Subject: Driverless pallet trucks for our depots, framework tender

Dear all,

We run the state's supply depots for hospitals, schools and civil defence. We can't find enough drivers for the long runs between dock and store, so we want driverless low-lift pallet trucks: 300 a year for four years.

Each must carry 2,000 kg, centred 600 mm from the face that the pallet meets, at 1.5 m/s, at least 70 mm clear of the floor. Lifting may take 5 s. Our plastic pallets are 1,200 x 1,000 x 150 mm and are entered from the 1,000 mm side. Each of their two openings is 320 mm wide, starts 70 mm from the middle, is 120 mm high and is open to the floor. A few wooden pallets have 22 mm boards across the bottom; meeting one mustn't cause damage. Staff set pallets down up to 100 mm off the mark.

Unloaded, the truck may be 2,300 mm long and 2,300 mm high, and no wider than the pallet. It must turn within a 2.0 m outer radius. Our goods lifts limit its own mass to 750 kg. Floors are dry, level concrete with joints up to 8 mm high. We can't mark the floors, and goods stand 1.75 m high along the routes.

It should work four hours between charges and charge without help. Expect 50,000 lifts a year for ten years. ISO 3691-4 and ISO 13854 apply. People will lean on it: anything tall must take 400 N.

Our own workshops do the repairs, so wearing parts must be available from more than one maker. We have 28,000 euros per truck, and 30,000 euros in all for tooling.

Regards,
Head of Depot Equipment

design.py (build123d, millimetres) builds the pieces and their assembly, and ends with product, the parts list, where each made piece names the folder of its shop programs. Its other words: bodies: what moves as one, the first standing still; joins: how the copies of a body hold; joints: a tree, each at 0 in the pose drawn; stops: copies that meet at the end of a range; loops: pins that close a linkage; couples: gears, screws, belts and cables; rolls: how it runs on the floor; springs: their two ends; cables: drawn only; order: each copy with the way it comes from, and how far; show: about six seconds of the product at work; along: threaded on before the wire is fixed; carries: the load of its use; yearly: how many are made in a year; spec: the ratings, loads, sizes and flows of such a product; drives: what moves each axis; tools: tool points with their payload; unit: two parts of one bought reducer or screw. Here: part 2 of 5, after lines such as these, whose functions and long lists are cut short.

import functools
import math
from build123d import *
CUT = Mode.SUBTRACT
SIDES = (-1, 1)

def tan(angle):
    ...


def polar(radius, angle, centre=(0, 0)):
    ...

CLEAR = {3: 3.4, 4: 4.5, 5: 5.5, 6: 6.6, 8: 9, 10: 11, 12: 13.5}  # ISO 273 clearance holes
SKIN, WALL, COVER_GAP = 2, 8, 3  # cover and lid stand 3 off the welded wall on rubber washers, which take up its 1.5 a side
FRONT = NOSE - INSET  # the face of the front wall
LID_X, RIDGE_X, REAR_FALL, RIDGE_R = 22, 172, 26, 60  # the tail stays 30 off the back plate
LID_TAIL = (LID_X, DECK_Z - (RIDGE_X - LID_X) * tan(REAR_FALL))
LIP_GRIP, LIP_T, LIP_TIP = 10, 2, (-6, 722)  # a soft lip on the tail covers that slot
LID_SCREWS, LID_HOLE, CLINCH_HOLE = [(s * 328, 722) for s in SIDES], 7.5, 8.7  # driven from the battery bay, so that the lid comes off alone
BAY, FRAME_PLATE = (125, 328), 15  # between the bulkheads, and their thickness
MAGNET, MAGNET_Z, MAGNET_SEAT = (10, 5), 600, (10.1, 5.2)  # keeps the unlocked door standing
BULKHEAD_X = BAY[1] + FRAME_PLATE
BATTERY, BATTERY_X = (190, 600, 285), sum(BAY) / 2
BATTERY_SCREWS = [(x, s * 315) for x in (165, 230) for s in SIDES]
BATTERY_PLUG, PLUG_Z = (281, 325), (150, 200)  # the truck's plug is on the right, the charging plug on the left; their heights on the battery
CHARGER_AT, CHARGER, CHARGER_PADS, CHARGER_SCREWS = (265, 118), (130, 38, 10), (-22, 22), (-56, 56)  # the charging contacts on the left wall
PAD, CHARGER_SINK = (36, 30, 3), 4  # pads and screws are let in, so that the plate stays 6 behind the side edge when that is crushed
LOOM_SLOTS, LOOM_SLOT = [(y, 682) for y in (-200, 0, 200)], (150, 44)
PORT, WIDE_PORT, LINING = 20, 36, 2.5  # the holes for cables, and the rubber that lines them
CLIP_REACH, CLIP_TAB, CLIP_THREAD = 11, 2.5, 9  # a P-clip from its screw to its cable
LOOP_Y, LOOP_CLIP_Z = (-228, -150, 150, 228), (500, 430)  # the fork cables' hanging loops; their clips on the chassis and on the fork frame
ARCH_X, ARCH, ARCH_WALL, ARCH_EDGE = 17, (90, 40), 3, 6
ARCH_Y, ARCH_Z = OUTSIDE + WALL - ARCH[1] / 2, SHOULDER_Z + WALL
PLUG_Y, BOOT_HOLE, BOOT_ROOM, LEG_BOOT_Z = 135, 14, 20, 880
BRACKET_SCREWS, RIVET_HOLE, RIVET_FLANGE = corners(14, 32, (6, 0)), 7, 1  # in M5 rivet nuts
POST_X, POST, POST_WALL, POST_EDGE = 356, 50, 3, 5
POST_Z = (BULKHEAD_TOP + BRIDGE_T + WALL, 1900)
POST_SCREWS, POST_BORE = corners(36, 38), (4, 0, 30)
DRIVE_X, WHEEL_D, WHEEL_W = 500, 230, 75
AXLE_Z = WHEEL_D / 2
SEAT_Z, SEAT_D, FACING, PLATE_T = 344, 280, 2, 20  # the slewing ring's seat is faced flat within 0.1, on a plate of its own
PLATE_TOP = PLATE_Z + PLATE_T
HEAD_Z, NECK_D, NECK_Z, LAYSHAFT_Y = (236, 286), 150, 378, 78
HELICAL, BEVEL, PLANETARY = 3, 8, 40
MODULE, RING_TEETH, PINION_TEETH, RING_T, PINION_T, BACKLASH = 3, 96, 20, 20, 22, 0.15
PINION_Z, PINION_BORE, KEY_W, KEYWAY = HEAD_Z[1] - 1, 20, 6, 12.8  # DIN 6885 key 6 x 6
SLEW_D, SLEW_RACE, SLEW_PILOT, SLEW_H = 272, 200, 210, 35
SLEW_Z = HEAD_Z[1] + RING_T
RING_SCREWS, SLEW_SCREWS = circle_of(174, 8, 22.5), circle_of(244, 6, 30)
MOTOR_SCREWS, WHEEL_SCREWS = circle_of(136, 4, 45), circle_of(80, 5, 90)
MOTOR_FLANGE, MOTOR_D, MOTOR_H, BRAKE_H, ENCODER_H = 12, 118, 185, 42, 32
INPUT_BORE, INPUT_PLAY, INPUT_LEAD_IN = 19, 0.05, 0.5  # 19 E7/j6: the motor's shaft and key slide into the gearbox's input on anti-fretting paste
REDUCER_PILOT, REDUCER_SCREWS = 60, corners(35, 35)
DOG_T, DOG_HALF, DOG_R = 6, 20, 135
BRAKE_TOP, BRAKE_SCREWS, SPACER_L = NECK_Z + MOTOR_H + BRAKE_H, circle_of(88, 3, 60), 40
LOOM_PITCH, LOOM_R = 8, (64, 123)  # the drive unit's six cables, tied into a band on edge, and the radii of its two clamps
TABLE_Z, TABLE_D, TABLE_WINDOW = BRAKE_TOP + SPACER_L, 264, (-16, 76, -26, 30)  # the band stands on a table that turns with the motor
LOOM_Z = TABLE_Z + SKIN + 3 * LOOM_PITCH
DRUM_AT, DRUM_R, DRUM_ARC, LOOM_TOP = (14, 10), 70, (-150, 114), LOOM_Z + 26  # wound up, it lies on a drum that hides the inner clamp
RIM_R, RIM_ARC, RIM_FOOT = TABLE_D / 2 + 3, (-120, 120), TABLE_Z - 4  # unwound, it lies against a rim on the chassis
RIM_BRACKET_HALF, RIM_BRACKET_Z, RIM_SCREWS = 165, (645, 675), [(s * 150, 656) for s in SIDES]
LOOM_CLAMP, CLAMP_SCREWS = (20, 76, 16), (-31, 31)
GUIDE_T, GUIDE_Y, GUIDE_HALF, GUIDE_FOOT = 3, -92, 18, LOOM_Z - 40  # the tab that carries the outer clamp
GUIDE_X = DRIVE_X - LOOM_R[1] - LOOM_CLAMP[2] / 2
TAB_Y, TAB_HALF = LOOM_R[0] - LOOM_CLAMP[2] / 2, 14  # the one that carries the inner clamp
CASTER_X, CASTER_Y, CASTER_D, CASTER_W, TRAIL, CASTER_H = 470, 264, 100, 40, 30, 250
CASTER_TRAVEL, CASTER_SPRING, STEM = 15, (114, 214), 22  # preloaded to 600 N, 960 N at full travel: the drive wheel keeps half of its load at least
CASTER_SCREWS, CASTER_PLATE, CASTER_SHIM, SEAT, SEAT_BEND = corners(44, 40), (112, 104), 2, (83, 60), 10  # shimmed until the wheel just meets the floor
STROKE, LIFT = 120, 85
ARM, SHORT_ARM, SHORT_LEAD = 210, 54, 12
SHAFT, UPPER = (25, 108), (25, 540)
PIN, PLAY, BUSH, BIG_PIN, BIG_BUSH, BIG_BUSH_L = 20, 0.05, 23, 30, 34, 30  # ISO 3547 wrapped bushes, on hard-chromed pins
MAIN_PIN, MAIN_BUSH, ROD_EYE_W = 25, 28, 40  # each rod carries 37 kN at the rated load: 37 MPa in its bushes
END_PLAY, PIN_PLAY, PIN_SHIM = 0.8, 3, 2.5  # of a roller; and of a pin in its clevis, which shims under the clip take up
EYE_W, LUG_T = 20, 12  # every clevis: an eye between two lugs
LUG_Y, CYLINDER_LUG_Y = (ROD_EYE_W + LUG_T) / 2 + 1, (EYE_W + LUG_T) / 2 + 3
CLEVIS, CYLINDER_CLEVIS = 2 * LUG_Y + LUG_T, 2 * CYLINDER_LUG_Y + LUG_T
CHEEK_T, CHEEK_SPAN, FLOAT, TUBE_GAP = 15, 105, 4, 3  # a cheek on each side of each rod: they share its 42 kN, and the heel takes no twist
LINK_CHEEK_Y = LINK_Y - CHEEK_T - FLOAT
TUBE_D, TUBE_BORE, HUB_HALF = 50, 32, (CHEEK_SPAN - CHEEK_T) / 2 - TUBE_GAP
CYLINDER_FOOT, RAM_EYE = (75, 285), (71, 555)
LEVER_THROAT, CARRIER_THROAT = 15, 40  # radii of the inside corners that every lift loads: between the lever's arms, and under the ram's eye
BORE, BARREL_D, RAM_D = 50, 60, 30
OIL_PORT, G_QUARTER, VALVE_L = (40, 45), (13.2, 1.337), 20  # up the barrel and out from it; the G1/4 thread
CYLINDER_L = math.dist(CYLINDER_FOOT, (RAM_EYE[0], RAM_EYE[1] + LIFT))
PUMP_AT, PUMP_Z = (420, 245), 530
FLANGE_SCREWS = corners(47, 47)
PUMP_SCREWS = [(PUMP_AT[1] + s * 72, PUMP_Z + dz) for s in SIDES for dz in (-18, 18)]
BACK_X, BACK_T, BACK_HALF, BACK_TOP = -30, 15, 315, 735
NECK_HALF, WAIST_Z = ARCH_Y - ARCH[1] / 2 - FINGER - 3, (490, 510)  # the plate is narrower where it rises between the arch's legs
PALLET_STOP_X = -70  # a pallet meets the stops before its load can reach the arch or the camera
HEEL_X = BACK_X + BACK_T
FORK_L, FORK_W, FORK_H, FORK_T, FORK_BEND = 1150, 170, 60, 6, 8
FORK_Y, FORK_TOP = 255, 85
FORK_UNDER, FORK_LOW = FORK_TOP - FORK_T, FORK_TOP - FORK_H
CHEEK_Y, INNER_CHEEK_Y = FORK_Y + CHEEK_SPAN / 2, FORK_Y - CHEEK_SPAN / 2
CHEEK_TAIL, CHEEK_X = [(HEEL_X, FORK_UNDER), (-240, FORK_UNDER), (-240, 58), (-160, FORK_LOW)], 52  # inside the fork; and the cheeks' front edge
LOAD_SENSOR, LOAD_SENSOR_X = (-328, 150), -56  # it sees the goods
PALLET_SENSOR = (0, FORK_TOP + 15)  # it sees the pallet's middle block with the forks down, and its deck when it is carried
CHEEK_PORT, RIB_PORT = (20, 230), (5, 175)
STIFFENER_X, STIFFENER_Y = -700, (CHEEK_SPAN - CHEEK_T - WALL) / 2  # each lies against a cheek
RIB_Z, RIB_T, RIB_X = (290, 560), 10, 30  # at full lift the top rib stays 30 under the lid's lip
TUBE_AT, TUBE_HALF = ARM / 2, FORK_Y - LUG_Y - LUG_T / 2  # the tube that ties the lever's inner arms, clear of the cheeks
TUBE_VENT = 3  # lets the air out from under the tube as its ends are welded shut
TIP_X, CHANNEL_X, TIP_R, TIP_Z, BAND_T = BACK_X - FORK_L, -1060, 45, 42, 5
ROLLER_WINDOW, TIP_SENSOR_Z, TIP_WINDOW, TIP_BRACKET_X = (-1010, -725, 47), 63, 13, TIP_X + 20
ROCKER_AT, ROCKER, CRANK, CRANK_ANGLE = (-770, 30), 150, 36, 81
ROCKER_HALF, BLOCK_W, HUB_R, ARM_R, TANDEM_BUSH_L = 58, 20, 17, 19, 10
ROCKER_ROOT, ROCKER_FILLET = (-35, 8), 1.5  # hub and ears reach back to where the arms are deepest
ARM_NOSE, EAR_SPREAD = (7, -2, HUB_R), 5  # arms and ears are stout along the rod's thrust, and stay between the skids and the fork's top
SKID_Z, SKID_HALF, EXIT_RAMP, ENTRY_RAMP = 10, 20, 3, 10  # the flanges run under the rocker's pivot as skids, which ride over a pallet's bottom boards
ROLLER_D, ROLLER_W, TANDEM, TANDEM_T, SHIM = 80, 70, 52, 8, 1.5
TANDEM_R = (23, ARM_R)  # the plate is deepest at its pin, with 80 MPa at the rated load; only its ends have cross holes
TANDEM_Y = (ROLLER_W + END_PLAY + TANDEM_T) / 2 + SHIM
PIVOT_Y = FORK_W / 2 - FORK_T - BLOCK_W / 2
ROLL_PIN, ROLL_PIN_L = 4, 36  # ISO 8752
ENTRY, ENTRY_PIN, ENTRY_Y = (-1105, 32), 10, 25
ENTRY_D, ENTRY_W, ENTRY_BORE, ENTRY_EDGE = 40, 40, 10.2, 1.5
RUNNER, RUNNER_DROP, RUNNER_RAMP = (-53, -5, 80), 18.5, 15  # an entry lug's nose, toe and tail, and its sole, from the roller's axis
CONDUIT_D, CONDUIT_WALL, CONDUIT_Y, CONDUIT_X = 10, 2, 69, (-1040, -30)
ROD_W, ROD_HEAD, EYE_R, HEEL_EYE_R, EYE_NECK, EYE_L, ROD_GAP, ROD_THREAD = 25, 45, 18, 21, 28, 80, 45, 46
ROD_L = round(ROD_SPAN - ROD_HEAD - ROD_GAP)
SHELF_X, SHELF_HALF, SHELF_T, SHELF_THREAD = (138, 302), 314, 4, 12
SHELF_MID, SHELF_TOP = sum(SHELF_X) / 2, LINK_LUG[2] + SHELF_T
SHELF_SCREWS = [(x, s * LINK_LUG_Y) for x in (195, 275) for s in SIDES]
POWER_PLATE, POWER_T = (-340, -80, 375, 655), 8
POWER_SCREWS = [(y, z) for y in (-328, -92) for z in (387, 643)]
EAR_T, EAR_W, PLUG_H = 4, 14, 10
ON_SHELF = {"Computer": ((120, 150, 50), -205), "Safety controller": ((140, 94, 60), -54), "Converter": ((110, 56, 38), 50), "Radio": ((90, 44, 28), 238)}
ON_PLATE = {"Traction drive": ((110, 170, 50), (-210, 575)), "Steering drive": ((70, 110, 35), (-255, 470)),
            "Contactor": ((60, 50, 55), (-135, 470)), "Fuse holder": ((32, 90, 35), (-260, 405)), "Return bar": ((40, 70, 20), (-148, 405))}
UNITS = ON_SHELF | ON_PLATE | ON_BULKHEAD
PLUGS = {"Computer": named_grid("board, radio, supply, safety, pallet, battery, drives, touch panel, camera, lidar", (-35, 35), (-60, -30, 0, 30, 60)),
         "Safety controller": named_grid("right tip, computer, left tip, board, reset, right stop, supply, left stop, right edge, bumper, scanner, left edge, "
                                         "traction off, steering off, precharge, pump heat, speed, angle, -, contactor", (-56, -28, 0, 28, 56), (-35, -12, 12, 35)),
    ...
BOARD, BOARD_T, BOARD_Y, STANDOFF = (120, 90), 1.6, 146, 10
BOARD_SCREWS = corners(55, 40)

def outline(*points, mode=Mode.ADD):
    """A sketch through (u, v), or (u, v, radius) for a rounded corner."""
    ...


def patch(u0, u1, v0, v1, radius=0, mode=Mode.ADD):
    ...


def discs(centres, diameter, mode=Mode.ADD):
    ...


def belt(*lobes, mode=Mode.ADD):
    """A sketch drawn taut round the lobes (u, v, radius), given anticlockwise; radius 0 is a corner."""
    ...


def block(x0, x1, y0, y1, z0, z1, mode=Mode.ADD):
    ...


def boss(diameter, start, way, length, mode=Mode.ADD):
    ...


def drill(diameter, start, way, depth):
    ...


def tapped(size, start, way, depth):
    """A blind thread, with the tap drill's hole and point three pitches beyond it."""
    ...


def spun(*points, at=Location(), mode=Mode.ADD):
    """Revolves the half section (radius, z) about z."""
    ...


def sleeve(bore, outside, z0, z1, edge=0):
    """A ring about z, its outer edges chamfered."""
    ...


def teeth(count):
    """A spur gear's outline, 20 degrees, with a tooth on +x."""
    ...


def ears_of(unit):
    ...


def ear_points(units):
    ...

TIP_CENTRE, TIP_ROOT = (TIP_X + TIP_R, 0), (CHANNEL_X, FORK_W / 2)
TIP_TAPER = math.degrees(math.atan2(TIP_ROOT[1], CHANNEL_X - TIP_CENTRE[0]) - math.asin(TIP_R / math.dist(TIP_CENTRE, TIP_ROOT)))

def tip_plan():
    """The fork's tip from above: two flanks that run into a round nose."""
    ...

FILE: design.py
def make_tip_plate():
    with BuildPart() as part:
        with BuildSketch():
            tip_plan()
        extrude(amount=FORK_T)
    return part.part


def make_tip_band():
    end = polar(-BAND_T * tan(TIP_TAPER), TIP_TAPER, TIP_ROOT)
    inner = polar(BAND_T, TIP_TAPER - 90, end)
    with BuildPart() as part:
        with BuildSketch():
            tip_plan()
            belt((*TIP_CENTRE, TIP_R - BAND_T), (inner[0], -inner[1], 0), (*inner, 0), mode=CUT)
            for s in SIDES:  # square ends
                outline(*[(x, s * y) for x, y in (inner, end, TIP_ROOT)], mode=CUT)
        extrude(amount=FORK_UNDER - TIP_Z)
        drill(TIP_WINDOW, (TIP_X, 0, TIP_SENSOR_Z - TIP_Z), (1, 0, 0), 2 * BAND_T)
    return part.part


def make_sensor_bracket():
    with BuildPart() as part:
        with BuildSketch():
            outline((-15, FORK_UNDER), (-15, TIP_SENSOR_Z - 15, 5), (15, TIP_SENSOR_Z - 15, 5), (15, FORK_UNDER))
            discs([(0, TIP_SENSOR_Z)], 12, CUT)
        extrude(amount=WALL)
    return part.part


def make_entry_lug():
    """A runner: its ramp leads a bottom board under the entry roller, and its tail keeps the fork up until the load rollers are on the board."""
    (nose, toe, tail), sole, top = RUNNER, -RUNNER_DROP, FORK_UNDER - ENTRY[1]
    with BuildPart() as part:
        with BuildSketch():
            outline((nose, top), (nose, sole + (toe - nose) * tan(RUNNER_RAMP), 5), (toe, sole, 20), (tail - 25, sole, 20), (tail, sole + 25 * tan(RUNNER_RAMP), 4),
                    (tail, 0, 4), (28, 12, 10), (16, top))
            Circle(ENTRY_PIN / 2, mode=CUT)
        extrude(amount=WALL / 2, both=True)
    return part.part


def make_pivot_block():
    with BuildPart() as part:
        with BuildSketch():
            half = [(22, SKID_Z + 0.5 - ROCKER_AT[1], 16), (22, 12, 8), (50, 12), (50, 38)]
            outline(*half, *[(-p[0], *p[1:]) for p in reversed(half)])
            Circle(MAIN_PIN / 2, mode=CUT)
        extrude(amount=BLOCK_W / 2, both=True)
        drill(ROLL_PIN, (-22, 0, 0), (1, 0, 0), 44)
    return part.part


def make_fork_stiffener():
    with BuildPart() as part:
        with BuildSketch():
            outline((STIFFENER_X, FORK_UNDER), (STIFFENER_X, FORK_LOW + 24), (STIFFENER_X + 40, FORK_LOW), (HEEL_X, FORK_LOW), (HEEL_X, FORK_UNDER))
        extrude(amount=WALL / 2, both=True)
    return part.part


def make_conduit():
    with BuildPart() as part:
        sleeve(CONDUIT_D - 2 * CONDUIT_WALL, CONDUIT_D, 0, CONDUIT_X[1] - CONDUIT_X[0])
    return part.part


def make_back_plate():
    inner, outer = FORK_Y - FORK_W / 2, FORK_Y + FORK_W / 2
    half = [(inner, FORK_LOW + 5), (inner, FORK_TOP), (outer, FORK_TOP), (outer, 175), (BACK_HALF, 215), (BACK_HALF, WAIST_Z[0]), (NECK_HALF, WAIST_Z[1]), (NECK_HALF, BACK_TOP, 10)]
    with BuildPart() as part:
        with BuildSketch():
            outline(*half, *[(-p[0], *p[1:]) for p in reversed(half)])
            discs([LOAD_SENSOR, PALLET_SENSOR], 12, CUT)
        extrude(amount=BACK_T)
        for y in LOOP_Y:
            tapped(5, (y - CLIP_REACH, LOOP_CLIP_Z[1], BACK_T), (0, 0, -1), CLIP_THREAD)
    return part.part


def make_pallet_stop():
    with BuildPart() as part:
        with BuildSketch():
            outline((PALLET_STOP_X, FORK_TOP), (BACK_X, FORK_TOP), (BACK_X, 215), (PALLET_STOP_X, 175, 15))
        extrude(amount=BACK_T / 2, both=True)
    return part.part


def make_fork_cheek():  # it ends low enough to stay clear of the arch
    with BuildPart() as part:
        with BuildSketch():
            outline(*CHEEK_TAIL, (10, FORK_LOW, 20), (64, 85, 20), (64, 135, 20), (CHEEK_X, 175), (CHEEK_X, 400, 20), (0, WAIST_Z[0]), (HEEL_X, WAIST_Z[0]))
            discs([SHAFT], BIG_PIN, CUT)
            discs([CHEEK_PORT], PORT, CUT)
        extrude(amount=CHEEK_T / 2, both=True)
    return part.part


def make_inner_cheek():
    """Its lower edge rises steeply, so that the setting pin comes out past it when the forks are down."""
    with BuildPart() as part:
        with BuildSketch():
            outline(*CHEEK_TAIL, (HEEL_X, FORK_LOW, 20), (59, 93, 30), (59, 135, 20), (CHEEK_X, 175), (CHEEK_X, 260, 20), (RIB_X, RIB_Z[0]), (HEEL_X, RIB_Z[0]))
            discs([SHAFT], BIG_PIN, CUT)
            discs([CHEEK_PORT], PORT, CUT)
        extrude(amount=CHEEK_T / 2, both=True)
    return part.part


def make_link_cheek():  # inside the link, and so out of the arch's way
    foot, top = [z + RIB_T for z in RIB_Z]
    with BuildPart() as part:
        with BuildSketch():
            outline((HEEL_X, foot), (RIB_X, foot), (CHEEK_X, foot + 40, 20), (CHEEK_X, top, 20), (HEEL_X, top))
            discs([UPPER], PIN, CUT)
        extrude(amount=CHEEK_T / 2, both=True)
    return part.part


def make_cross_rib():
    half = CHEEK_Y - CHEEK_T / 2
    with BuildPart() as part:
        with BuildSketch():
            patch(HEEL_X, RIB_X, -half, half)
            discs([(RIB_PORT[0], s * RIB_PORT[1]) for s in SIDES], PORT, CUT)
        extrude(amount=RIB_T)
    return part.part


def make_top_rib():
    half = LINK_CHEEK_Y - CHEEK_T / 2
    with BuildPart() as part:
        with BuildSketch():
            patch(HEEL_X, RIB_X, -half, half)
        extrude(amount=RIB_T)
    return part.part


def make_ram_carrier():
    throat = (RIB_X, RAM_EYE[1] - 42)
    with BuildPart() as part:
        with BuildSketch() as sketch:
            patch(HEEL_X, RIB_X, RIB_Z[0] + RIB_T, RIB_Z[1])
            belt((*RAM_EYE, 22), (RIB_X, RIB_Z[1], 0), (*throat, 0))
            fillet(sketch.vertices().sort_by_distance(throat)[0], CARRIER_THROAT)
            discs([RAM_EYE], PIN, CUT)
        extrude(amount=LUG_T / 2, both=True)
    return part.part


# Linkage

HUB_END = [(BIG_BUSH / 2, HUB_HALF - 0.5), (BIG_BUSH / 2 + 0.5, HUB_HALF), (TUBE_D / 2 - 1, HUB_HALF), (TUBE_D / 2, HUB_HALF - 1)]


def make_lever_hub():
    with BuildPart() as part:
        spun(*HUB_END, *[(r, -z) for r, z in reversed(HUB_END)])
    return part.part


def make_lever_tube():
    """Keeps both forks level under a load that stands to one side; a load in the middle leaves it idle."""
    with BuildPart() as part:
        sleeve(TUBE_BORE, TUBE_D, -TUBE_HALF, TUBE_HALF)
        boss(TUBE_VENT, (0, 0, 0), (0, -1, 0), TUBE_D, CUT)
    return part.part


def make_lever_arm():
    heel = polar(SHORT_ARM, SHORT_LEAD - 90)
    with BuildPart() as part:
        with BuildSketch() as sketch:
            belt((0, 0, 36), (ARM, 0, 26))
            belt((0, 0, 36), (*heel, 24))
            fillet(sketch.vertices().sort_by_distance((ARM / 2, 0))[0], LEVER_THROAT)
            Circle(TUBE_D / 2 + 0.15, mode=CUT)
            discs([(ARM, 0), heel], MAIN_PIN, CUT)
        extrude(amount=LUG_T / 2, both=True)
    return part.part


def make_upper_link():
    with BuildPart() as part:
        with BuildSketch():
            SlotCenterPoint((ARM / 2, 0), (0, 0), 32)
            discs([(0, 0), (ARM, 0)], 44)
            discs([(0, 0), (ARM, 0)], BUSH, CUT)
        extrude(amount=CHEEK_T / 2, both=True)
    return part.part


def make_push_rod():
    with BuildPart() as part:
        Box(ROD_W, ROD_W, ROD_L, align=(Align.CENTER, Align.CENTER, Align.MIN))
        tapped(16, (0, 0, ROD_L), (0, 0, -1), ROD_THREAD)
    return part.part


def eye(radius, neck, length):
    """An eye for a rod's bush, blended into its neck."""
    with BuildPart() as part:
        with BuildSketch() as sketch:
            Circle(radius)
            patch(0, length, -neck / 2, neck / 2)
            fillet(sketch.vertices().filter_by_position(Axis.X, 1, radius), 10)
            Circle(MAIN_BUSH / 2, mode=CUT)
        extrude(amount=ROD_EYE_W / 2, both=True)
    return part.part


def make_rod_head():
    return eye(EYE_R, 18, ROD_HEAD)


def make_rod_eye_blank():
    return eye(HEEL_EYE_R, EYE_W, EYE_L)


def make_rod_eye():
    with BuildPart() as part:
        add(make_rod_eye_blank())
        block(EYE_NECK, EYE_L, -EYE_W, EYE_W, -ROD_EYE_W, ROD_EYE_W, CUT)
        spun((0, EYE_NECK), (8, EYE_NECK), (8, EYE_L - 1.5), (6.5, EYE_L), (0, EYE_L), at=Rot(0, 90, 0))  # M16
    return part.part


def make_rocker_casting():
    """The rod's thrust passes from the ears to the arms through solid metal behind the pivot's bore."""
    crank = polar(CRANK, CRANK_ANGLE)
    with BuildPart() as part:
        with BuildSketch():
            belt((0, 0, HUB_R), (*ROCKER_ROOT, HUB_R))
        extrude(amount=ROCKER_HALF, both=True)
        for s in SIDES:
            with BuildSketch(Plane.XY.offset(s * (ROCKER_HALF - LUG_T / 2))):
                belt(ARM_NOSE, (0, 0, ARM_R), (*ROCKER_ROOT, ARM_R), (-ROCKER, 0, ARM_R))
            extrude(amount=LUG_T / 2, both=True)
            with BuildSketch(Plane.XY.offset(s * LUG_Y)):
                belt((0, 0, ARM_R), *[(*polar(k * EAR_SPREAD, CRANK_ANGLE + 90, crank), EYE_R) for k in SIDES], (*ROCKER_ROOT, ARM_R))
            extrude(amount=LUG_T / 2, both=True)
        fillet([edge for face in part.faces().filter_by(Plane.XY) for wire in face.inner_wires() for edge in wire.edges()], ROCKER_FILLET)
    return part.part


def make_rocker():
    with BuildPart() as part:
        add(make_rocker_casting())
        with BuildSketch():
            Circle(MAIN_BUSH / 2)
            discs([polar(CRANK, CRANK_ANGLE)], MAIN_PIN)
            discs([(-ROCKER, 0)], BUSH)
        extrude(amount=ROCKER_HALF, both=True, mode=CUT)
    return part.part


def make_tandem_plate():
    middle, end = TANDEM_R
    with BuildPart() as part:
        with BuildSketch():
            belt((-TANDEM, 0, end), (0, 0, middle), (TANDEM, 0, end), (0, 0, middle))
            discs([(-TANDEM, 0), (0, 0), (TANDEM, 0)], PIN, CUT)
        extrude(amount=TANDEM_T / 2, both=True)
        for s in SIDES:
            drill(ROLL_PIN, (s * TANDEM, -middle, 0), (0, 1, 0), 2 * middle)
    return part.part


# Half sections of the pins: (radius, z)

def grooved(size, groove, width, start):
    """The end of a pin: a clip's groove that begins at z = start, a land and a chamfer."""
    r = (size - PLAY) / 2
    return [(r, start), (groove / 2, start), (groove / 2, start + width), (r, start + width), (r, start + width + 2), (r - 1, start + width + 3)]


def headed(size, grip, groove, width, play=PIN_PLAY):
    end = grooved(size, groove, width, grip + play)
    return [(0, -4), (size / 2 + 2.5, -4), (size / 2 + 3, -3.5), (size / 2 + 3, 0), ((size - PLAY) / 2, 0), *end, (0, end[-1][1])]


def plain(diameter, half):
    r = diameter / 2
    return [(0, -half), (r - 1, -half), (r, 1 - half), (r, half - 1), (r - 1, half), (0, half)]


LINK_GRIP, ENTRY_GRIP, SHAFT_GRIP = 2 * CHEEK_T + FLOAT, 2 * ENTRY_Y + WALL, CHEEK_SPAN + CHEEK_T
SETTING_PIN, ENTRY_AXLE = headed(MAIN_PIN, CLEVIS, 19, 1.8), headed(ENTRY_PIN, ENTRY_GRIP, 8, 1.05, END_PLAY)  # DIN 6799 grooves
CLEVIS_PIN = headed(MAIN_PIN, CLEVIS, 23.9, 1.3)  # DIN 471 grooves, here and on the next four
CYLINDER_PIN, LINK_PIN = headed(PIN, CYLINDER_CLEVIS, 19, 1.3), headed(PIN, LINK_GRIP, 19, 1.3)
LEVER_PIN = headed(BIG_PIN, SHAFT_GRIP, 28.6, 1.6)
TANDEM_END = grooved(PIN, 19, 1.3, ROCKER_HALF + PIN_PLAY)
TANDEM_END.append((0, TANDEM_END[-1][1]))
TANDEM_PIN = [(r, -z) for r, z in reversed(TANDEM_END)] + TANDEM_END
PIVOT_PIN = plain(MAIN_PIN - PLAY, FORK_W / 2)
ROLLER_AXLE = plain(PIN - 0.04, TANDEM_Y + TANDEM_T / 2)


def pin_of(section, cross_holes=()):
    with BuildPart() as part:
        spun(*section)
        for z in cross_holes:
            drill(ROLL_PIN, (0, -PIN, z), (0, 1, 0), 2 * PIN)
    return part.part


def make_clevis_pin():
    return pin_of(CLEVIS_PIN)


def make_cylinder_pin():
    return pin_of(CYLINDER_PIN)


def make_setting_pin():
    """At the rod's heel. Its clip comes off sideways beside the cheek, so that the rod's eye can be freed and turned to level the fork."""
    return pin_of(SETTING_PIN)


def make_link_pin():
    return pin_of(LINK_PIN)


def make_entry_axle():
    return pin_of(ENTRY_AXLE)


def make_lever_pin():
    return pin_of(LEVER_PIN)


def make_pivot_pin():
    return pin_of(PIVOT_PIN, [PIVOT_Y])


def make_tandem_pin():
    """Kept by a clip outside each arm of the rocker, so that the plates have no cross hole where they bend most."""
    return pin_of(TANDEM_PIN)


def make_roller_axle():
    return pin_of(ROLLER_AXLE, [-TANDEM_Y, TANDEM_Y])


def make_entry_roller():
    with BuildPart() as part:
        sleeve(ENTRY_BORE, ENTRY_D, -ENTRY_W / 2, ENTRY_W / 2, ENTRY_EDGE)
    return part.part


# Steering

def make_ring_gear():
    with BuildPart() as part:
        with BuildSketch():
            teeth(RING_TEETH)
            Circle(NECK_D / 2, mode=CUT)
            discs(RING_SCREWS, CLEAR[8], CUT)
        extrude(amount=RING_T)
    return part.part


def make_steering_pinion():
    with BuildPart() as part:
        with BuildSketch():
            teeth(PINION_TEETH)
            Circle(PINION_BORE / 2, mode=CUT)
            patch(0, KEYWAY, -KEY_W / 2, KEY_W / 2, mode=CUT)
        extrude(amount=PINION_T)
    return part.part


def make_steering_dog():
    root = MOTOR_SCREWS[0]
    with BuildPart() as part:
        with BuildSketch():
            outline((34, -64, 3), (66, -64, 8), (92, -DOG_HALF), (DOG_R + 1, -DOG_HALF), (DOG_R + 1, DOG_HALF), (92, DOG_HALF), (66, 64, 8), (34, 64, 3))
            Circle(DOG_R, mode=Mode.INTERSECT)
            Circle(MOTOR_D / 2 + 0.5, mode=CUT)
            discs([root, (root[0], -root[1])], CLEAR[6], CUT)
        extrude(amount=DOG_T)
    return part.part


def make_cable_guide():
    """Hangs from the post's front screws, and carries the clamp at the outer end of the drive unit's spiral of cables."""
    t, top, rear, front = GUIDE_T, POST_Z[0], POST_X + POST / 2 - 3, POST_X + 52
    with BuildPart() as part:
        with BuildSketch(Plane.XZ.offset(-GUIDE_Y)):
            outline((front, top), (front, top + t), (GUIDE_X - t, top + t, 2 * t), (GUIDE_X - t, GUIDE_FOOT), (GUIDE_X, GUIDE_FOOT), (GUIDE_X, top, t))
        extrude(amount=GUIDE_HALF, both=True)
        with BuildSketch(Plane.XY.offset(top)):
            patch(rear, front, GUIDE_Y, 50)
            patch(POST_X, rear + 9, -POST / 2 - 4, POST / 2 + 4, 3, CUT)
            discs([(POST_X + x, y) for x, y in POST_SCREWS if x > 0], CLEAR[8], CUT)
        extrude(amount=t)
        for dz in CLAMP_SCREWS:
            drill(4, (GUIDE_X, GUIDE_Y, LOOM_Z + dz), (-1, 0, 0), t)
    return part.part


def make_loom_table():
    """Stands on the brake. The cables come up through its window, and their band stands on it from clamp to clamp."""
    with BuildPart() as part:
        with BuildSketch():
            Circle(TABLE_D / 2)
            patch(*TABLE_WINDOW, 10, CUT)
            patch(-TAB_HALF - 0.5, TAB_HALF + 0.5, TAB_Y - GUIDE_T, TAB_Y + LOOM_CLAMP[2] + 1, mode=CUT)
            discs(BRAKE_SCREWS, CLEAR[4], CUT)
        extrude(amount=SKIN)
    return part.part


def make_loom_bracket():
    """Stands through the table, and carries the clamp at the spiral's inner end, so that no terminal takes a pull."""
    with BuildPart() as part:
        with BuildSketch():
            RectangleRounded(2 * TAB_HALF, 2 * (LOOM_Z - GUIDE_FOOT), 4)
            discs([(0, v) for v in CLAMP_SCREWS], 4, CUT)
        extrude(amount=GUIDE_T)
    return part.part


def rolled(radius, thickness, height, arc):
    """A strip on edge, rolled about z to this inner radius."""
    with BuildPart() as part:
        with BuildSketch(Plane.XZ.rotated((0, 0, arc[0]))):
            patch(radius, radius + thickness, 0, height)
        revolve(axis=Axis.Z, revolution_arc=arc[1] - arc[0])
    return part.part


DRUM, RIM = (DRUM_R - SKIN, SKIN, LOOM_TOP - TABLE_Z - SKIN, DRUM_ARC), (RIM_R, GUIDE_T, LOOM_TOP - RIM_FOOT, RIM_ARC)


def make_loom_drum():
    return rolled(*DRUM)


def make_loom_rim():
    return rolled(*RIM)


def make_rim_bracket():
    t, wall, (foot, top) = GUIDE_T, FRONT - WALL, RIM_BRACKET_Z
    half = [(wall, RIM_BRACKET_HALF), (wall - 25, RIM_BRACKET_HALF, 10), polar(RIM_R, 60, (DRIVE_X, 0))]
    with BuildPart() as part:
        with BuildSketch(Plane.XZ):
            outline((DRIVE_X, top), (DRIVE_X, top - t), (wall - t, top - t, t), (wall - t, foot), (wall, foot), (wall, top, 2 * t))
        extrude(amount=RIM_BRACKET_HALF, both=True)
        with BuildSketch(Plane.XY.offset(foot)):
            outline(*half, *[(p[0], -p[1], *p[2:]) for p in reversed(half)])
            discs([(DRIVE_X, 0)], 2 * (RIM_R + t), CUT)
        extrude(amount=top - foot, mode=Mode.INTERSECT)
        for y, z in RIM_SCREWS:
            drill(CLEAR[5], (wall, y, z), (-1, 0, 0), t)
    return part.part


# Plates for the electrics

def make_power_plate():
    with BuildPart() as part:
        with BuildSketch():
            patch(*POWER_PLATE, 6)
            discs(POWER_SCREWS, CLEAR[6], CUT)
            discs([(p.Y, p.Z) for p in ear_points(ON_PLATE)], 4, CUT)
        extrude(amount=POWER_T)
    return part.part


def make_control_shelf():
    (rear, front), t, lip = SHELF_X, SHELF_T, 25
    with BuildPart() as part:
        with BuildSketch(Plane.XZ):
            outline((rear, lip), (rear, 0, 2 * t), (front, 0, 2 * t), (front, lip), (front - t, lip), (front - t, t, t), (rear + t, t, t), (rear + t, lip))
        extrude(amount=SHELF_HALF, both=True)
        with BuildSketch():
            discs(SHELF_SCREWS, CLEAR[6])
            discs([(p.X, p.Y) for p in ear_points(ON_SHELF)], 4)
            discs([(SHELF_MID + x, BOARD_Y + y) for x, y in BOARD_SCREWS], 4.2)
        extrude(amount=t, mode=CUT)
    return part.part

def make_output_board():
    with BuildPart() as part:
        with BuildSketch():
            Rectangle(*BOARD)
            discs(BOARD_SCREWS, 3.2, CUT)
        extrude(amount=BOARD_T)
    return part.part


# Standard parts

HEADS = {"ISO4762": {4: (7, 4), 5: (8.5, 5), 6: (10, 6), 8: (13, 8), 10: (16, 10), 12: (18, 12)},
         "ISO7380": {3: (5.7, 1.65), 4: (7.6, 2.2), 5: (9.5, 2.75), 6: (10.5, 3.3), 8: (14, 4.4)}}
# Every screw in metal goes in with medium-strength thread locker.
SCREWS = {"Lid screw": ("ISO7380", 6, 25), "Arch screw": ("ISO7380", 8, 16), "Bumper screw": ("ISO7380", 8, 16),
          "Hatch screw": ("ISO7380", 5, 16), "Hood screw": ("ISO7380", 6, 12), "Scanner screw": ("ISO7380", 4, 12), "Edge screw": ("ISO4762", 5, 12),
          "Rail screw": ("ISO10642", 4, 12), "Bracket screw": ("ISO4762", 5, 16), "Camera screw": ("ISO7380", 4, 10), "Post screw": ("ISO4762", 8, 20),
          "Lidar screw": ("ISO4762", 8, 20), "Touch panel screw": ("ISO7380", 4, 10), "Tongue screw": ("ISO7380", 5, 10), "Battery screw": ("ISO4762", 8, 16),
          "Ring screw": ("ISO4762", 8, 70), "Slewing screw": ("ISO4762", 12, 40), "Motor screw": ("ISO4762", 6, 30), "Wheel bolt": ("ISO4762", 10, 25),
          "Reducer screw": ("ISO4762", 8, 25), "Pinion screw": ("ISO4762", 6, 16), "Caster screw": ("ISO4762", 8, 16), "Pump screw": ("ISO4762", 8, 20),
          "Plate screw": ("ISO4762", 6, 16), "Shelf screw": ("ISO4762", 6, 12), "Drive screw": ("ISO4762", 4, 10), "Unit screw": ("ISO4762", 4, 8),
          "Board screw": ("ISO7380", 3, 6), "Flange screw": ("ISO4762", 6, 20), "Clip screw": ("ISO7380", 5, 10), "Clamp screw": ("ISO4762", 4, 20),
          "Brake screw": ("ISO4762", 4, 50), "Charger screw": ("ISO7380", 5, 12), "Bed screw": ("ISO4762", 10, 35), "Rim screw": ("ISO7380", 5, 10),
          "Pillar screw": ("ISO7380", 6, 8)}


@functools.cache
def make_screw(name):
    kind, size, length = SCREWS[name]
    r = size / 2
    shank = [(0, -length), (r - 0.5, -length), (r, 0.5 - length)]
    with BuildPart() as part:
        if kind == "ISO10642":
            top, deep = 0, 0.4 * size
            spun(*shank, (r, -0.62 * size), (1.12 * size, 0), (0, 0))
        else:
            head, top = HEADS[kind][size]
            deep, h = 0.55 * top, head / 2
            crown = [(h, 0.9 * top), (h - 0.1 * top, top)] if kind == "ISO4762" else [(h, 0.15 * top), (0.9 * h, 0.42 * top), (0.68 * h, 0.76 * top), (0.42 * h, top)]
            spun(*shank, (r, 0), (h, 0), *crown, (0, top))
        with BuildSketch(Plane.XY.offset(top)):
            RegularPolygon((0.4 if kind == "ISO4762" else 0.3) * size, 6, major_radius=False)
        extrude(amount=-deep, mode=CUT)
    return part.part


def make_cover_screw():
    with BuildPart() as part:
        spun((0, -12), (2.5, -12), (3, -11.5), (3, 0), (6.8, 0), (6.8, 1.2), (5, 1.2), (4, 2.5), (2.5, 3.3), (0, 3.3))
        with BuildSketch(Plane.XY.offset(3.3)):
            RegularPolygon(2, 6, major_radius=False)
        extrude(amount=-2, mode=CUT)
    return part.part


@functools.cache
def make_ring(bore, outside, length, edge=0):
    """A bush, bearing ring, shim, washer, standoff or spring pin, standing on z = 0."""
    with BuildPart() as part:
        sleeve(bore, outside, 0, length, edge)
    return part.part


@functools.cache
def make_nut(size, flats, height):
    with BuildPart() as part:
        with BuildSketch():
            RegularPolygon(flats / 2, 6, major_radius=False)
            Circle(size / 2, mode=CUT)
        extrude(amount=height)
    return part.part


@functools.cache
def make_clip(groove, outside, thickness, gap):  # without its lugs and lobes
    with BuildPart() as part:
        sleeve(groove, outside, 0, thickness)
        block(-gap / 2, gap / 2, 0, outside, 0, thickness, CUT)
    return part.part


@functools.cache
def make_boot(wall, height, bore=3.5):
    with BuildPart() as part:
        r = BOOT_HOLE / 2
        spun((bore, -wall - 3), (r - 1, -wall - 3), (r + 1, -wall), (r, -wall), (r, 0), (r + 2.5, 0), (r + 2.5, 3), (r - 1, height), (bore, height))
    return part.part


@functools.cache
def make_sleeve(hole, length):  # pushed into a hole up to its flange
    with BuildPart() as part:
        r = hole / 2
        spun((r - LINING, -length), (r - 1, -length), (r, 1 - length), (r, 0), (r + LINING, 0), (r + LINING, 2), (r - LINING, 2))
    return part.part


def make_slot_lining():
    with BuildPart() as part:
        for grow, depth in ((0, -FRAME_PLATE), (2 * LINING, 2)):
            with BuildSketch():
                SlotOverall(*[size + grow for size in LOOM_SLOT])
                SlotOverall(*[size - 2 * LINING for size in LOOM_SLOT], mode=CUT)
            extrude(amount=depth)
    return part.part


@functools.cache
def make_cable_clip(size):
    with BuildPart() as part:
        block(-6, CLIP_REACH, -5, 5, 0, CLIP_TAB)
        boss(size + 2 * CLIP_TAB, (CLIP_REACH, -5, size / 2 + CLIP_TAB), (0, 1, 0), 10)
        drill(size, (CLIP_REACH, -5, size / 2 + CLIP_TAB), (0, 1, 0), 10)
        drill(CLEAR[5], (0, 0, 0), (0, 0, 1), CLIP_TAB)
    return part.part


def make_rivet_nut():  # the bulge that setting raises under the wall is left out
    with BuildPart() as part:
        r = RIVET_HOLE / 2
        spun((2.5, -12), (r - 0.5, -12), (r, -11.5), (r, 0), (5, 0), (5, RIVET_FLANGE), (2.8, RIVET_FLANGE), (2.8, -5), (2.5, -5))
    return part.part


def make_lid_nut():
    with BuildPart() as part:
        spun((3, -0.9), (CLINCH_HOLE / 2, -0.9), (CLINCH_HOLE / 2, 0), (5.5, 0), (5.5, 4), (3, 4))
    return part.part


def make_lid_lip():
    """Grips the lid's tail. It keeps things out of the slot, and folds away from a finger."""
    def at(up, out):
        return polar(out, REAR_FALL + 90, polar(up, REAR_FALL, LID_TAIL))

    t, under = LIP_T, -SKIN - LIP_T
    with BuildPart() as part:
        with BuildSketch(Plane.XZ):
            outline(at(0, 0), at(LIP_GRIP, 0), at(LIP_GRIP, t), at(-t, t), (LIP_TIP[0], LIP_TIP[1] + 1), LIP_TIP, at(-t, 0), at(-t, under), at(LIP_GRIP, under), at(LIP_GRIP, -SKIN), at(0, -SKIN))
        extrude(amount=ARCH_Y - ARCH[1] / 2 - 3, both=True)
    return part.part


def make_door_magnet():
    with BuildPart() as part:
        r, height = MAGNET[0] / 2, MAGNET[1]
        spun((0, 0), (r - 0.2, 0), (r, 0.2), (r, height - 0.2), (r - 0.2, height), (0, height))
    return part.part


def make_loom_clamp():
    width, length, depth = LOOM_CLAMP
    with BuildPart() as part:
        with BuildSketch():
            RectangleRounded(width, length, 4)
            discs([(0, v) for v in CLAMP_SCREWS], CLEAR[4], CUT)
        extrude(amount=depth)
        for k in range(6):
            drill(7, (-width / 2, (k - 2.5) * LOOM_PITCH, depth / 2), (1, 0, 0), width)
    return part.part


# Traction gearbox, about the steering axis and from the floor up

AXLE = Location((0, 0, AXLE_Z), (-90, 0, 0))  # z along the wheel's shaft
LAY_BEARINGS, INPUT_BEARINGS, GEAR_Z = (203, 224), (270, 326), (246, 264)
INPUT_R = LAYSHAFT_Y / (1 + HELICAL)


def make_gear_case():
    with BuildPart() as part:
        spun((0, 39), (38, 39), (38, 44), (93, 44, 6), (93, 114, 6), (36, 114), (36, 128, 3), (0, 128), at=AXLE)
        block(-50, 50, 46, 112, AXLE_Z, HEAD_Z[0])
        with BuildSketch(Plane.XY.offset(HEAD_Z[0])):
            belt((0, 0, 100), (0, LAYSHAFT_Y, 68))
        extrude(amount=HEAD_Z[1] - HEAD_Z[0])
        boss(NECK_D - 0.1, (0, 0, HEAD_Z[1]), (0, 0, 1), NECK_Z - HEAD_Z[1])
        spun((0, 39), (25, 39), (25, 46), (31, 46), (31, 63), (86, 63), (86, 107), (26, 107), (26, 123), (0, 123), at=AXLE, mode=CUT)
        drill(42, (0, LAYSHAFT_Y, 190), (0, 0, 1), 54)
        with BuildSketch(Plane.XY.offset(GEAR_Z[0] - 4)):
            belt((0, 0, 24), (0, LAYSHAFT_Y, 61))
        extrude(amount=26, mode=CUT)
        spun((0, 266), (23.5, 266), (23.5, 284), (20.5, 284), (20.5, 290), (60, 290), (60, 320), (20.5, 320), (20.5, 326), (23.5, 326), (23.5, 340), (40, 340), (40, NECK_Z), (0, NECK_Z), mode=CUT)
        for x, y in RING_SCREWS:
            drill(8, (x, y, HEAD_Z[1]), (0, 0, -1), 16.5)
        for x, y in MOTOR_SCREWS:
            drill(6, (x, y, NECK_Z), (0, 0, -1), 22)
    return part.part


def make_wheel_shaft():
    """The flange with its pilot, the shaft and the crown wheel, whose teeth aren't drawn."""
    with BuildPart() as part:
        spun((0, 12), (24, 12), (24.95, 13), (24.95, 22), (54, 22), (54, 37), (15, 37), (15, 63), (20, 63), (20, 95), (60, 95), (60, 86.5), (83, 89.5), (83, 105),
             (16, 105), (16, 107), (12.5, 107), (12.5, 122), (0, 122))
        for x, y in WHEEL_SCREWS:
            drill(10, (x, y, 22), (0, 0, 1), 15)
    return part.part


def make_layshaft():
    """The bevel pinion and the helical wheel, whose teeth aren't drawn."""
    r = LAYSHAFT_Y - INPUT_R - 0.2
    with BuildPart() as part:
        spun((0, AXLE_Z + 60), (8, AXLE_Z + 60), (11, AXLE_Z + 83), (11, LAY_BEARINGS[0]), (10, LAY_BEARINGS[0]), (10, GEAR_Z[0]), (r, GEAR_Z[0]), (r, GEAR_Z[1]), (0, GEAR_Z[1]))
    return part.part


def make_input_shaft():
    """A shoulder at each of its bearings takes the helical pinion's thrust."""
    r, shoulder = INPUT_BORE / 2, INPUT_BEARINGS[0] - 0.1
    with BuildPart() as part:
        spun((0, GEAR_Z[0]), (INPUT_R - 0.2, GEAR_Z[0]), (INPUT_R - 0.2, GEAR_Z[1]), (14, GEAR_Z[1]), (14, shoulder), (10, shoulder), (10, 340), (14, 340), (14, 342), (17, 342), (17, 372),
             (r + INPUT_LEAD_IN, 372), (r, 372 - INPUT_LEAD_IN), (r, 345), (0, 345))
        block(0, 12.3, -KEY_W / 2, KEY_W / 2, 345, 372, CUT)  # DIN 6885 keyway
    return part.part


def make_traction_stator():
    with BuildPart() as part:
        spun((10.05, -3), (39, -3), (39.95, -2), (39.95, 0), (NECK_D / 2, 0), (NECK_D / 2, MOTOR_FLANGE), (MOTOR_D / 2, MOTOR_FLANGE), (MOTOR_D / 2, MOTOR_H, 4), (10.05, MOTOR_H),
             (10.05, MOTOR_H - 14), (50, MOTOR_H - 14), (50, MOTOR_H - 34), (33, MOTOR_H - 34), (33, 36), (50, 36), (50, 16), (10.05, 16))
        block(-82, -45, -24, 24, 125, 175)  # terminal box
        for x, y in MOTOR_SCREWS:
            drill(CLEAR[6], (x, y, 0), (0, 0, 1), MOTOR_FLANGE)
    return part.part


def make_traction_rotor():
    r, key = (INPUT_BORE - INPUT_PLAY) / 2, (KEY_W - INPUT_PLAY) / 2
    with BuildPart() as part:
        spun((0, -32), (r - 1, -32), (r, -31), (r, -4), (10, -4), (10, 16.2), (14, 16.2), (14, 36), (32, 36), (32, MOTOR_H - 34), (14, MOTOR_H - 34), (14, MOTOR_H - 14.2),
             (10, MOTOR_H - 14.2), (10, MOTOR_H + 14), (5, MOTOR_H + 14), (5, MOTOR_H + BRAKE_H + 20), (0, MOTOR_H + BRAKE_H + 20))
        block(0, 12, -key, key, -30, -8)  # DIN 6885 key, which carries the torque of motor and brake
    return part.part


def make_brake_body():
    with BuildPart() as part:
        spun((46, 0), (52, 0), (52, BRAKE_H, 2), (12, BRAKE_H), (12, 12.3), (46, 12.3))
        for size, start, length in ((8, 50, 28), (14, 78, 12)):  # the hand release, toward the hatch
            boss(size, (*polar(start, 115), 27), (*polar(1, 115), 0), length)
        for x, y in BRAKE_SCREWS:
            drill(4, (-x, -y, BRAKE_H), (0, 0, -1), 10)
    return part.part


def make_encoder():
    with BuildPart() as part:
        spun((5.2, 0), (29, 0), (29, ENCODER_H, 3), (0, ENCODER_H), (0, 22), (5.2, 22))
    return part.part


def make_wheel_hub():
    with BuildPart() as part:
        w = WHEEL_W / 2
        spun((25, 10), (82, 10, 6), (85, -w), (95, -w), (95, w), (85, w), (82, 22, 5), (25, 22))
        for x, y in WHEEL_SCREWS:
            drill(CLEAR[10], (x, y, 10), (0, 0, 1), 12)
    return part.part


def make_wheel_tyre():
    with BuildPart() as part:
        w = WHEEL_W / 2
        spun((95, -w), (AXLE_Z, -w, 6), (AXLE_Z, w, 6), (95, w))
    return part.part


def make_slewing_inner():
    with BuildPart() as part:
        r = SLEW_RACE / 2 - 0.05
        spun((NECK_D / 2, 0), (r, 0), (r, 14), (r + 5, 19), (r, 24), (r, SLEW_H), (NECK_D / 2, SLEW_H))
        for x, y in RING_SCREWS:
            drill(CLEAR[8], (x, y, 0), (0, 0, 1), SLEW_H)
    return part.part


def make_slewing_outer():
    top = SEAT_Z - SLEW_Z
    with BuildPart() as part:
        r, pilot = SLEW_RACE / 2, SLEW_PILOT / 2 - 0.05
        spun((r, 3), (SLEW_D / 2, 3), (SLEW_D / 2, top), (pilot, top), (pilot, top + 4), (pilot - 1, top + 5), (r, top + 5), (r, 24.05), (r + 5.05, 19), (r, 13.95))
        for x, y in SLEW_SCREWS:
            drill(12, (x, y, top), (0, 0, -1), 28)
    return part.part


# Steering gearmotor, from the top of the drive plate

REDUCER_H, SERVO_H, SHAFT_DROP = 85, 135, PLATE_TOP - PINION_Z


def make_steering_reducer():
    with BuildPart() as part:
        with BuildSketch():
            RectangleRounded(90, 90, 8)
            discs(REDUCER_SCREWS, CLEAR[8], CUT)
        extrude(amount=10)
        pilot = REDUCER_PILOT / 2 - 0.05
        spun((0, -52), (pilot - 1, -52), (pilot, -51), (pilot, 0), (35, 0), (35, REDUCER_H), (0, REDUCER_H))
        spun((0, -52), (12.55, -52), (12.55, 12), (29, 12), (29, 70), (7.05, 70), (7.05, REDUCER_H), (0, REDUCER_H), mode=CUT)
    return part.part


def make_steering_shaft():
    """The output with its key, and the planet carrier, whose planets aren't drawn."""
    with BuildPart() as part:
        foot, shoulder, r = 0.5 - SHAFT_DROP, PINION_T - SHAFT_DROP, PINION_BORE / 2 - 0.01
        spun((3, foot), (r - 1, foot), (r, foot + 1), (r, shoulder), (12.5, shoulder), (12.5, 12.1), (28, 12.1), (28, 69.9), (7.5, 69.9), (7.5, 40), (0, 40), (0, foot + 18), (3, foot + 18))
        block(6, KEYWAY - 0.3, -KEY_W / 2, KEY_W / 2, foot + 2, shoulder - 1)
    return part.part


def make_steering_stator():
    with BuildPart() as part:
        with BuildSketch():
            RectangleRounded(60, 60, 12)
        extrude(amount=SERVO_H - 30)
        spun((0, SERVO_H - 30), (27, SERVO_H - 30), (27, SERVO_H, 3), (0, SERVO_H))
        spun((0, 0), (7.05, 0), (7.05, 12), (17, 12), (17, 92), (7.05, 92), (7.05, 120), (0, 120), mode=CUT)
    return part.part


def make_steering_rotor():
    with BuildPart() as part:
        spun((0, -42), (7, -42), (7, 12.2), (16, 12.2), (16, 91.8), (7, 91.8), (7, 118), (0, 118))
    return part.part


# Casters, rollers and hydraulics

def make_caster_plate():
    with BuildPart() as part:
        with BuildSketch(Plane.XY.offset(CASTER_H - 6)):
            RectangleRounded(*CASTER_PLATE, 10)
            discs(CASTER_SCREWS, CLEAR[8], CUT)
        extrude(amount=6)
        spun((0, -28), (26, -28), (26, -23), (12, -23), (12, -14), (34, -14), (34, -6), (0, -6), at=Pos(0, 0, CASTER_H))
    return part.part


STEM_TOP = CASTER_SPRING[1] - 24  # the stem's head rests here, and keeps the spring preloaded


def make_caster_swivel():
    top, seat, foot = CASTER_H, CASTER_SPRING[1], CASTER_SPRING[0] + CASTER_TRAVEL + 6
    with BuildPart() as part:
        spun((0, foot), (19, foot), (19, seat), (34, seat), (34, top - 14.05), (12.05, top - 14.05), (12.05, top - 22.95), (26.05, top - 22.95), (26.05, top - 28.05), (0, top - 28.05))
        block(-STEM / 2 - 0.05, STEM / 2 + 0.05, -STEM / 2 - 0.05, STEM / 2 + 0.05, foot, STEM_TOP, CUT)
        drill(32, (0, 0, STEM_TOP), (0, 0, 1), 6 + CASTER_TRAVEL)
    return part.part


def make_caster_fork():
    """The yoke and its square stem, which slides in the swivel against the spring."""
    top, half = CASTER_SPRING[0], CASTER_W / 2 + 5.5
    with BuildPart() as part:
        for s in SIDES:
            with BuildSketch(Plane.XZ.offset(s * (half - 2.5))):
                belt((-TRAIL, CASTER_D / 2, 15), (28, top - 8, 0), (-38, top - 8, 0))
            extrude(amount=2.5, both=True)
        boss(12, (-TRAIL, -28, CASTER_D / 2), (0, 1, 0), 56)
        block(-38, 28, -half, half, top - 8, top)
        block(-STEM / 2, STEM / 2, -STEM / 2, STEM / 2, top, STEM_TOP)
        boss(31.5, (0, 0, STEM_TOP), (0, 0, 1), 6)
    return part.part


def make_caster_wheel():
    with BuildPart() as part:
        w = CASTER_W / 2
        spun((6.05, -w - 0.4), (14, -w - 0.4), (16, 6 - w), (36, 6 - w), (38, -w), (CASTER_D / 2, -w, 4), (CASTER_D / 2, w, 4), (38, w), (36, w - 6), (16, w - 6), (14, w + 0.4), (6.05, w + 0.4))
    return part.part


def make_load_roller():
    with BuildPart() as part:
        w, seat = ROLLER_W / 2, 46.985 / 2  # 47 M7
        spun((seat, -w), (ROLLER_D / 2, -w, 3), (ROLLER_D / 2, w, 3), (seat, w), (seat, w - 14), (20.5, w - 14), (20.5, 14 - w), (seat, 14 - w))
    return part.part


UP = Rot(-90, 0, 0)  # z along the cylinder
GLAND_AT, PISTON = 215, (45, 30)  # the barrel's end; the piston's underside when lowered, and its height


def make_cylinder_barrel():
    with BuildPart() as part:
        with BuildSketch():
            Circle(20)
            patch(-20, 20, 0, 28)
            Circle(BUSH / 2, mode=CUT)
        extrude(amount=EYE_W / 2, both=True)
        head = sum(PISTON) + STROKE
        spun((0, 26), (BARREL_D / 2, 26, 3), (BARREL_D / 2, GLAND_AT, 2), (RAM_D / 2 + 0.05, GLAND_AT), (RAM_D / 2 + 0.05, head), (BORE / 2, head), (BORE / 2, PISTON[0]),
             (12, PISTON[0]), (12, 35), (0, 35), at=UP)
        up, out = OIL_PORT
        boss(22, (0, up, -25), (0, 0, -1), out - 25)
        drill(8, (0, up, 0), (0, 0, -1), out)
        drill(G_QUARTER[0], (0, up, -out), (0, 0, 1), 13)
    return part.part


def make_burst_valve():
    """Screwed straight into the cylinder: it shuts if the hose fails, and the load stays up."""
    with BuildPart() as part:
        with BuildSketch():
            RegularPolygon(19 / 2, 6, major_radius=False)
        extrude(amount=VALVE_L)
        boss(G_QUARTER[0], (0, 0, 0), (0, 0, -1), 11)
        drill(6, (0, 0, -11), (0, 0, 1), VALVE_L + 11)
    return part.part


def make_cylinder_ram():
    foot = PISTON[0] + LIFT - CYLINDER_L
    with BuildPart() as part:
        with BuildSketch():
            Circle(20)
            patch(-RAM_D / 2, RAM_D / 2, -38, 0)
            Circle(BUSH / 2, mode=CUT)
        extrude(amount=EYE_W / 2, both=True)
        spun((0, foot), (BORE / 2 - 0.05, foot), (BORE / 2 - 0.05, foot + PISTON[1]), (RAM_D / 2, foot + PISTON[1]), (RAM_D / 2, -37), (0, -37), at=UP)
    return part.part


def make_pump_block():
    back = BULKHEAD_X - PUMP_AT[0]
    with BuildPart() as part:
        block(back, 55, -55, 55, -30, 30)
        block(back, back + 8, -85, 85, -30, 30)
        boss(34, (55, 20, 0), (1, 0, 0), 50)  # lowering solenoid
        boss(20, (55, -25, 0), (1, 0, 0), 24)  # relief valve
        boss(22, (20, 55, 0), (0, 1, 0), 26)  # flow regulator in the lowering line: 32 mm/s at any load
        boss(20, (20, -55, 0), (0, -1, 0), 16)  # G1/4 pressure port
        for y, z in PUMP_SCREWS:
            drill(CLEAR[8], (back, y - PUMP_AT[1], z - PUMP_Z), (1, 0, 0), 8)
        for x, y in FLANGE_SCREWS:
            for s in SIDES:
                drill(6, (x, y, s * 30), (0, 0, -s), 16)
    return part.part


def pump_flange(z):
    with BuildSketch(Plane.XY.offset(z)) as flange:
        RectangleRounded(110, 110, 8)
        discs(FLANGE_SCREWS, CLEAR[6], CUT)
    extrude(flange.sketch, amount=8)


def make_pump_tank():
    with BuildPart() as part:
        pump_flange(-38)
        spun((0, -155), (54, -155, 12), (54, -38), (0, -38))
        spun((0, -152), (51, -152, 9), (51, -30), (0, -30), mode=CUT)
        boss(26, (52, 0, -70), (1, 0, 0), 30)  # filler neck and cap
        boss(30, (74, 0, -70), (0, 0, 1), 26)
    return part.part


def make_pump_motor():
    with BuildPart() as part:
        pump_flange(30)
        spun((0, 38), (54, 38), (54, 175, 8), (0, 175))
        block(-22, 22, -88, -50, 110, 160)  # start relay
    return part.part


# Electrics

def make_battery():
    length, width, height = BATTERY
    with BuildPart() as part:
        block(-length / 2, length / 2, -width / 2, width / 2, 0, height)
        fillet(part.edges().filter_by(Axis.Z), 8)
        block(-length / 2 + 15, 25, -width / 2 - 28, width / 2 + 28, 0, 4)
        x, y = BATTERY_PLUG[0] - BATTERY_X, BATTERY_PLUG[1]
        for s in SIDES:
            block(x - 20, x + 20, s * width / 2, s * (y + 20), *PLUG_Z)  # a socket with its plug
            block(-50, 50, s * width / 2, s * (width / 2 - 14), height - 70, height - 40, CUT)
        for x, y in BATTERY_SCREWS:
            drill(CLEAR[8], (x - BATTERY_X, y, 0), (0, 0, 1), 4)
    return part.part


def make_charger_block():
    with BuildPart() as part:
        with BuildSketch():
            RectangleRounded(*CHARGER[:2], 4)
        extrude(amount=CHARGER[2])
        for x in CHARGER_SCREWS:
            drill(CLEAR[5], (x, 0, 0), (0, 0, 1), CHARGER[2])
            drill(11, (x, 0, CHARGER[2]), (0, 0, -1), CHARGER_SINK)
        for x in CHARGER_PADS:
            drill(PORT + 2, (x, 0, 0), (0, 0, 1), CHARGER[2])
            with BuildSketch(Plane.XY.offset(CHARGER[2])):
                with Locations((x, 0)):
                    RectangleRounded(*PAD[:2], 3)
            extrude(amount=-PAD[2], mode=CUT)
    return part.part


def make_charger_pad():
    with BuildPart() as part:
        with BuildSketch():
            RectangleRounded(*PAD[:2], 3)
        extrude(amount=PAD[2])
    return part.part


def make_unit(unit):  # a housing on two ears, with its keyed plugs
    length, width, height = UNITS[unit][0]
    with BuildPart() as part:
        with BuildSketch():
            RectangleRounded(length, width + 2 * EAR_W, 4)
            discs(ears_of(unit), CLEAR[4], CUT)
        extrude(amount=EAR_T)
        with BuildSketch():
            RectangleRounded(length, width, 4)
        extrude(amount=height)
        with BuildSketch(Plane.XY.offset(height)):
            with Locations(*PLUGS[unit].values()):
                Rectangle(16, 18)
        extrude(amount=PLUG_H)
        if width > 100:  # cooling grooves
            with BuildSketch(Plane.XY.offset(height)):
                with GridLocations(8, 0, 3 if length > 100 else 1, 1):
                    Rectangle(4, width)
            extrude(amount=-8, mode=CUT)
    return part.part


STUD = 22  # M22 x 1.5, for every fitting that sits in a panel hole


def fitting(depth, *head):
    """A round head on a threaded stud; z = 0 is the panel's face."""
    with BuildPart() as part:
        spun((0, -depth), (STUD / 2 - 1, -depth), (STUD / 2 - 1, -14), (STUD / 2, -14), (STUD / 2, 0), *head)
    return part.part


def make_lamp():
    return fitting(20, (29, 0), (29, 38, 16), (0, 38))


def make_beacon():
    return fitting(20, (35, 0), (35, 28), (32, 28), (30, 100, 20), (0, 100))


def make_stop_button():
    return fitting(36, (15, 0), (15, 8), (9, 8), (9, 16), (20, 16), (20, 28, 8), (0, 28))


def make_reset_button():
    return fitting(28, (14.5, 0), (14.5, 7, 2), (11, 7), (11, 10, 1), (0, 10))


def make_key_switch():
    with BuildPart() as part:
        add(fitting(28, (14.5, 0), (14.5, 10, 2), (0, 10)))
        with BuildSketch(Plane.XZ):
            patch(-4, 4, 9, 20)
            discs([(0, 28)], 22)
        extrude(amount=1, both=True)
    return part.part


def make_antenna():
    return fitting(16, (20, 0), (20, 6), (7, 16), (6, 60), (4.5, 190, 3), (0, 190))
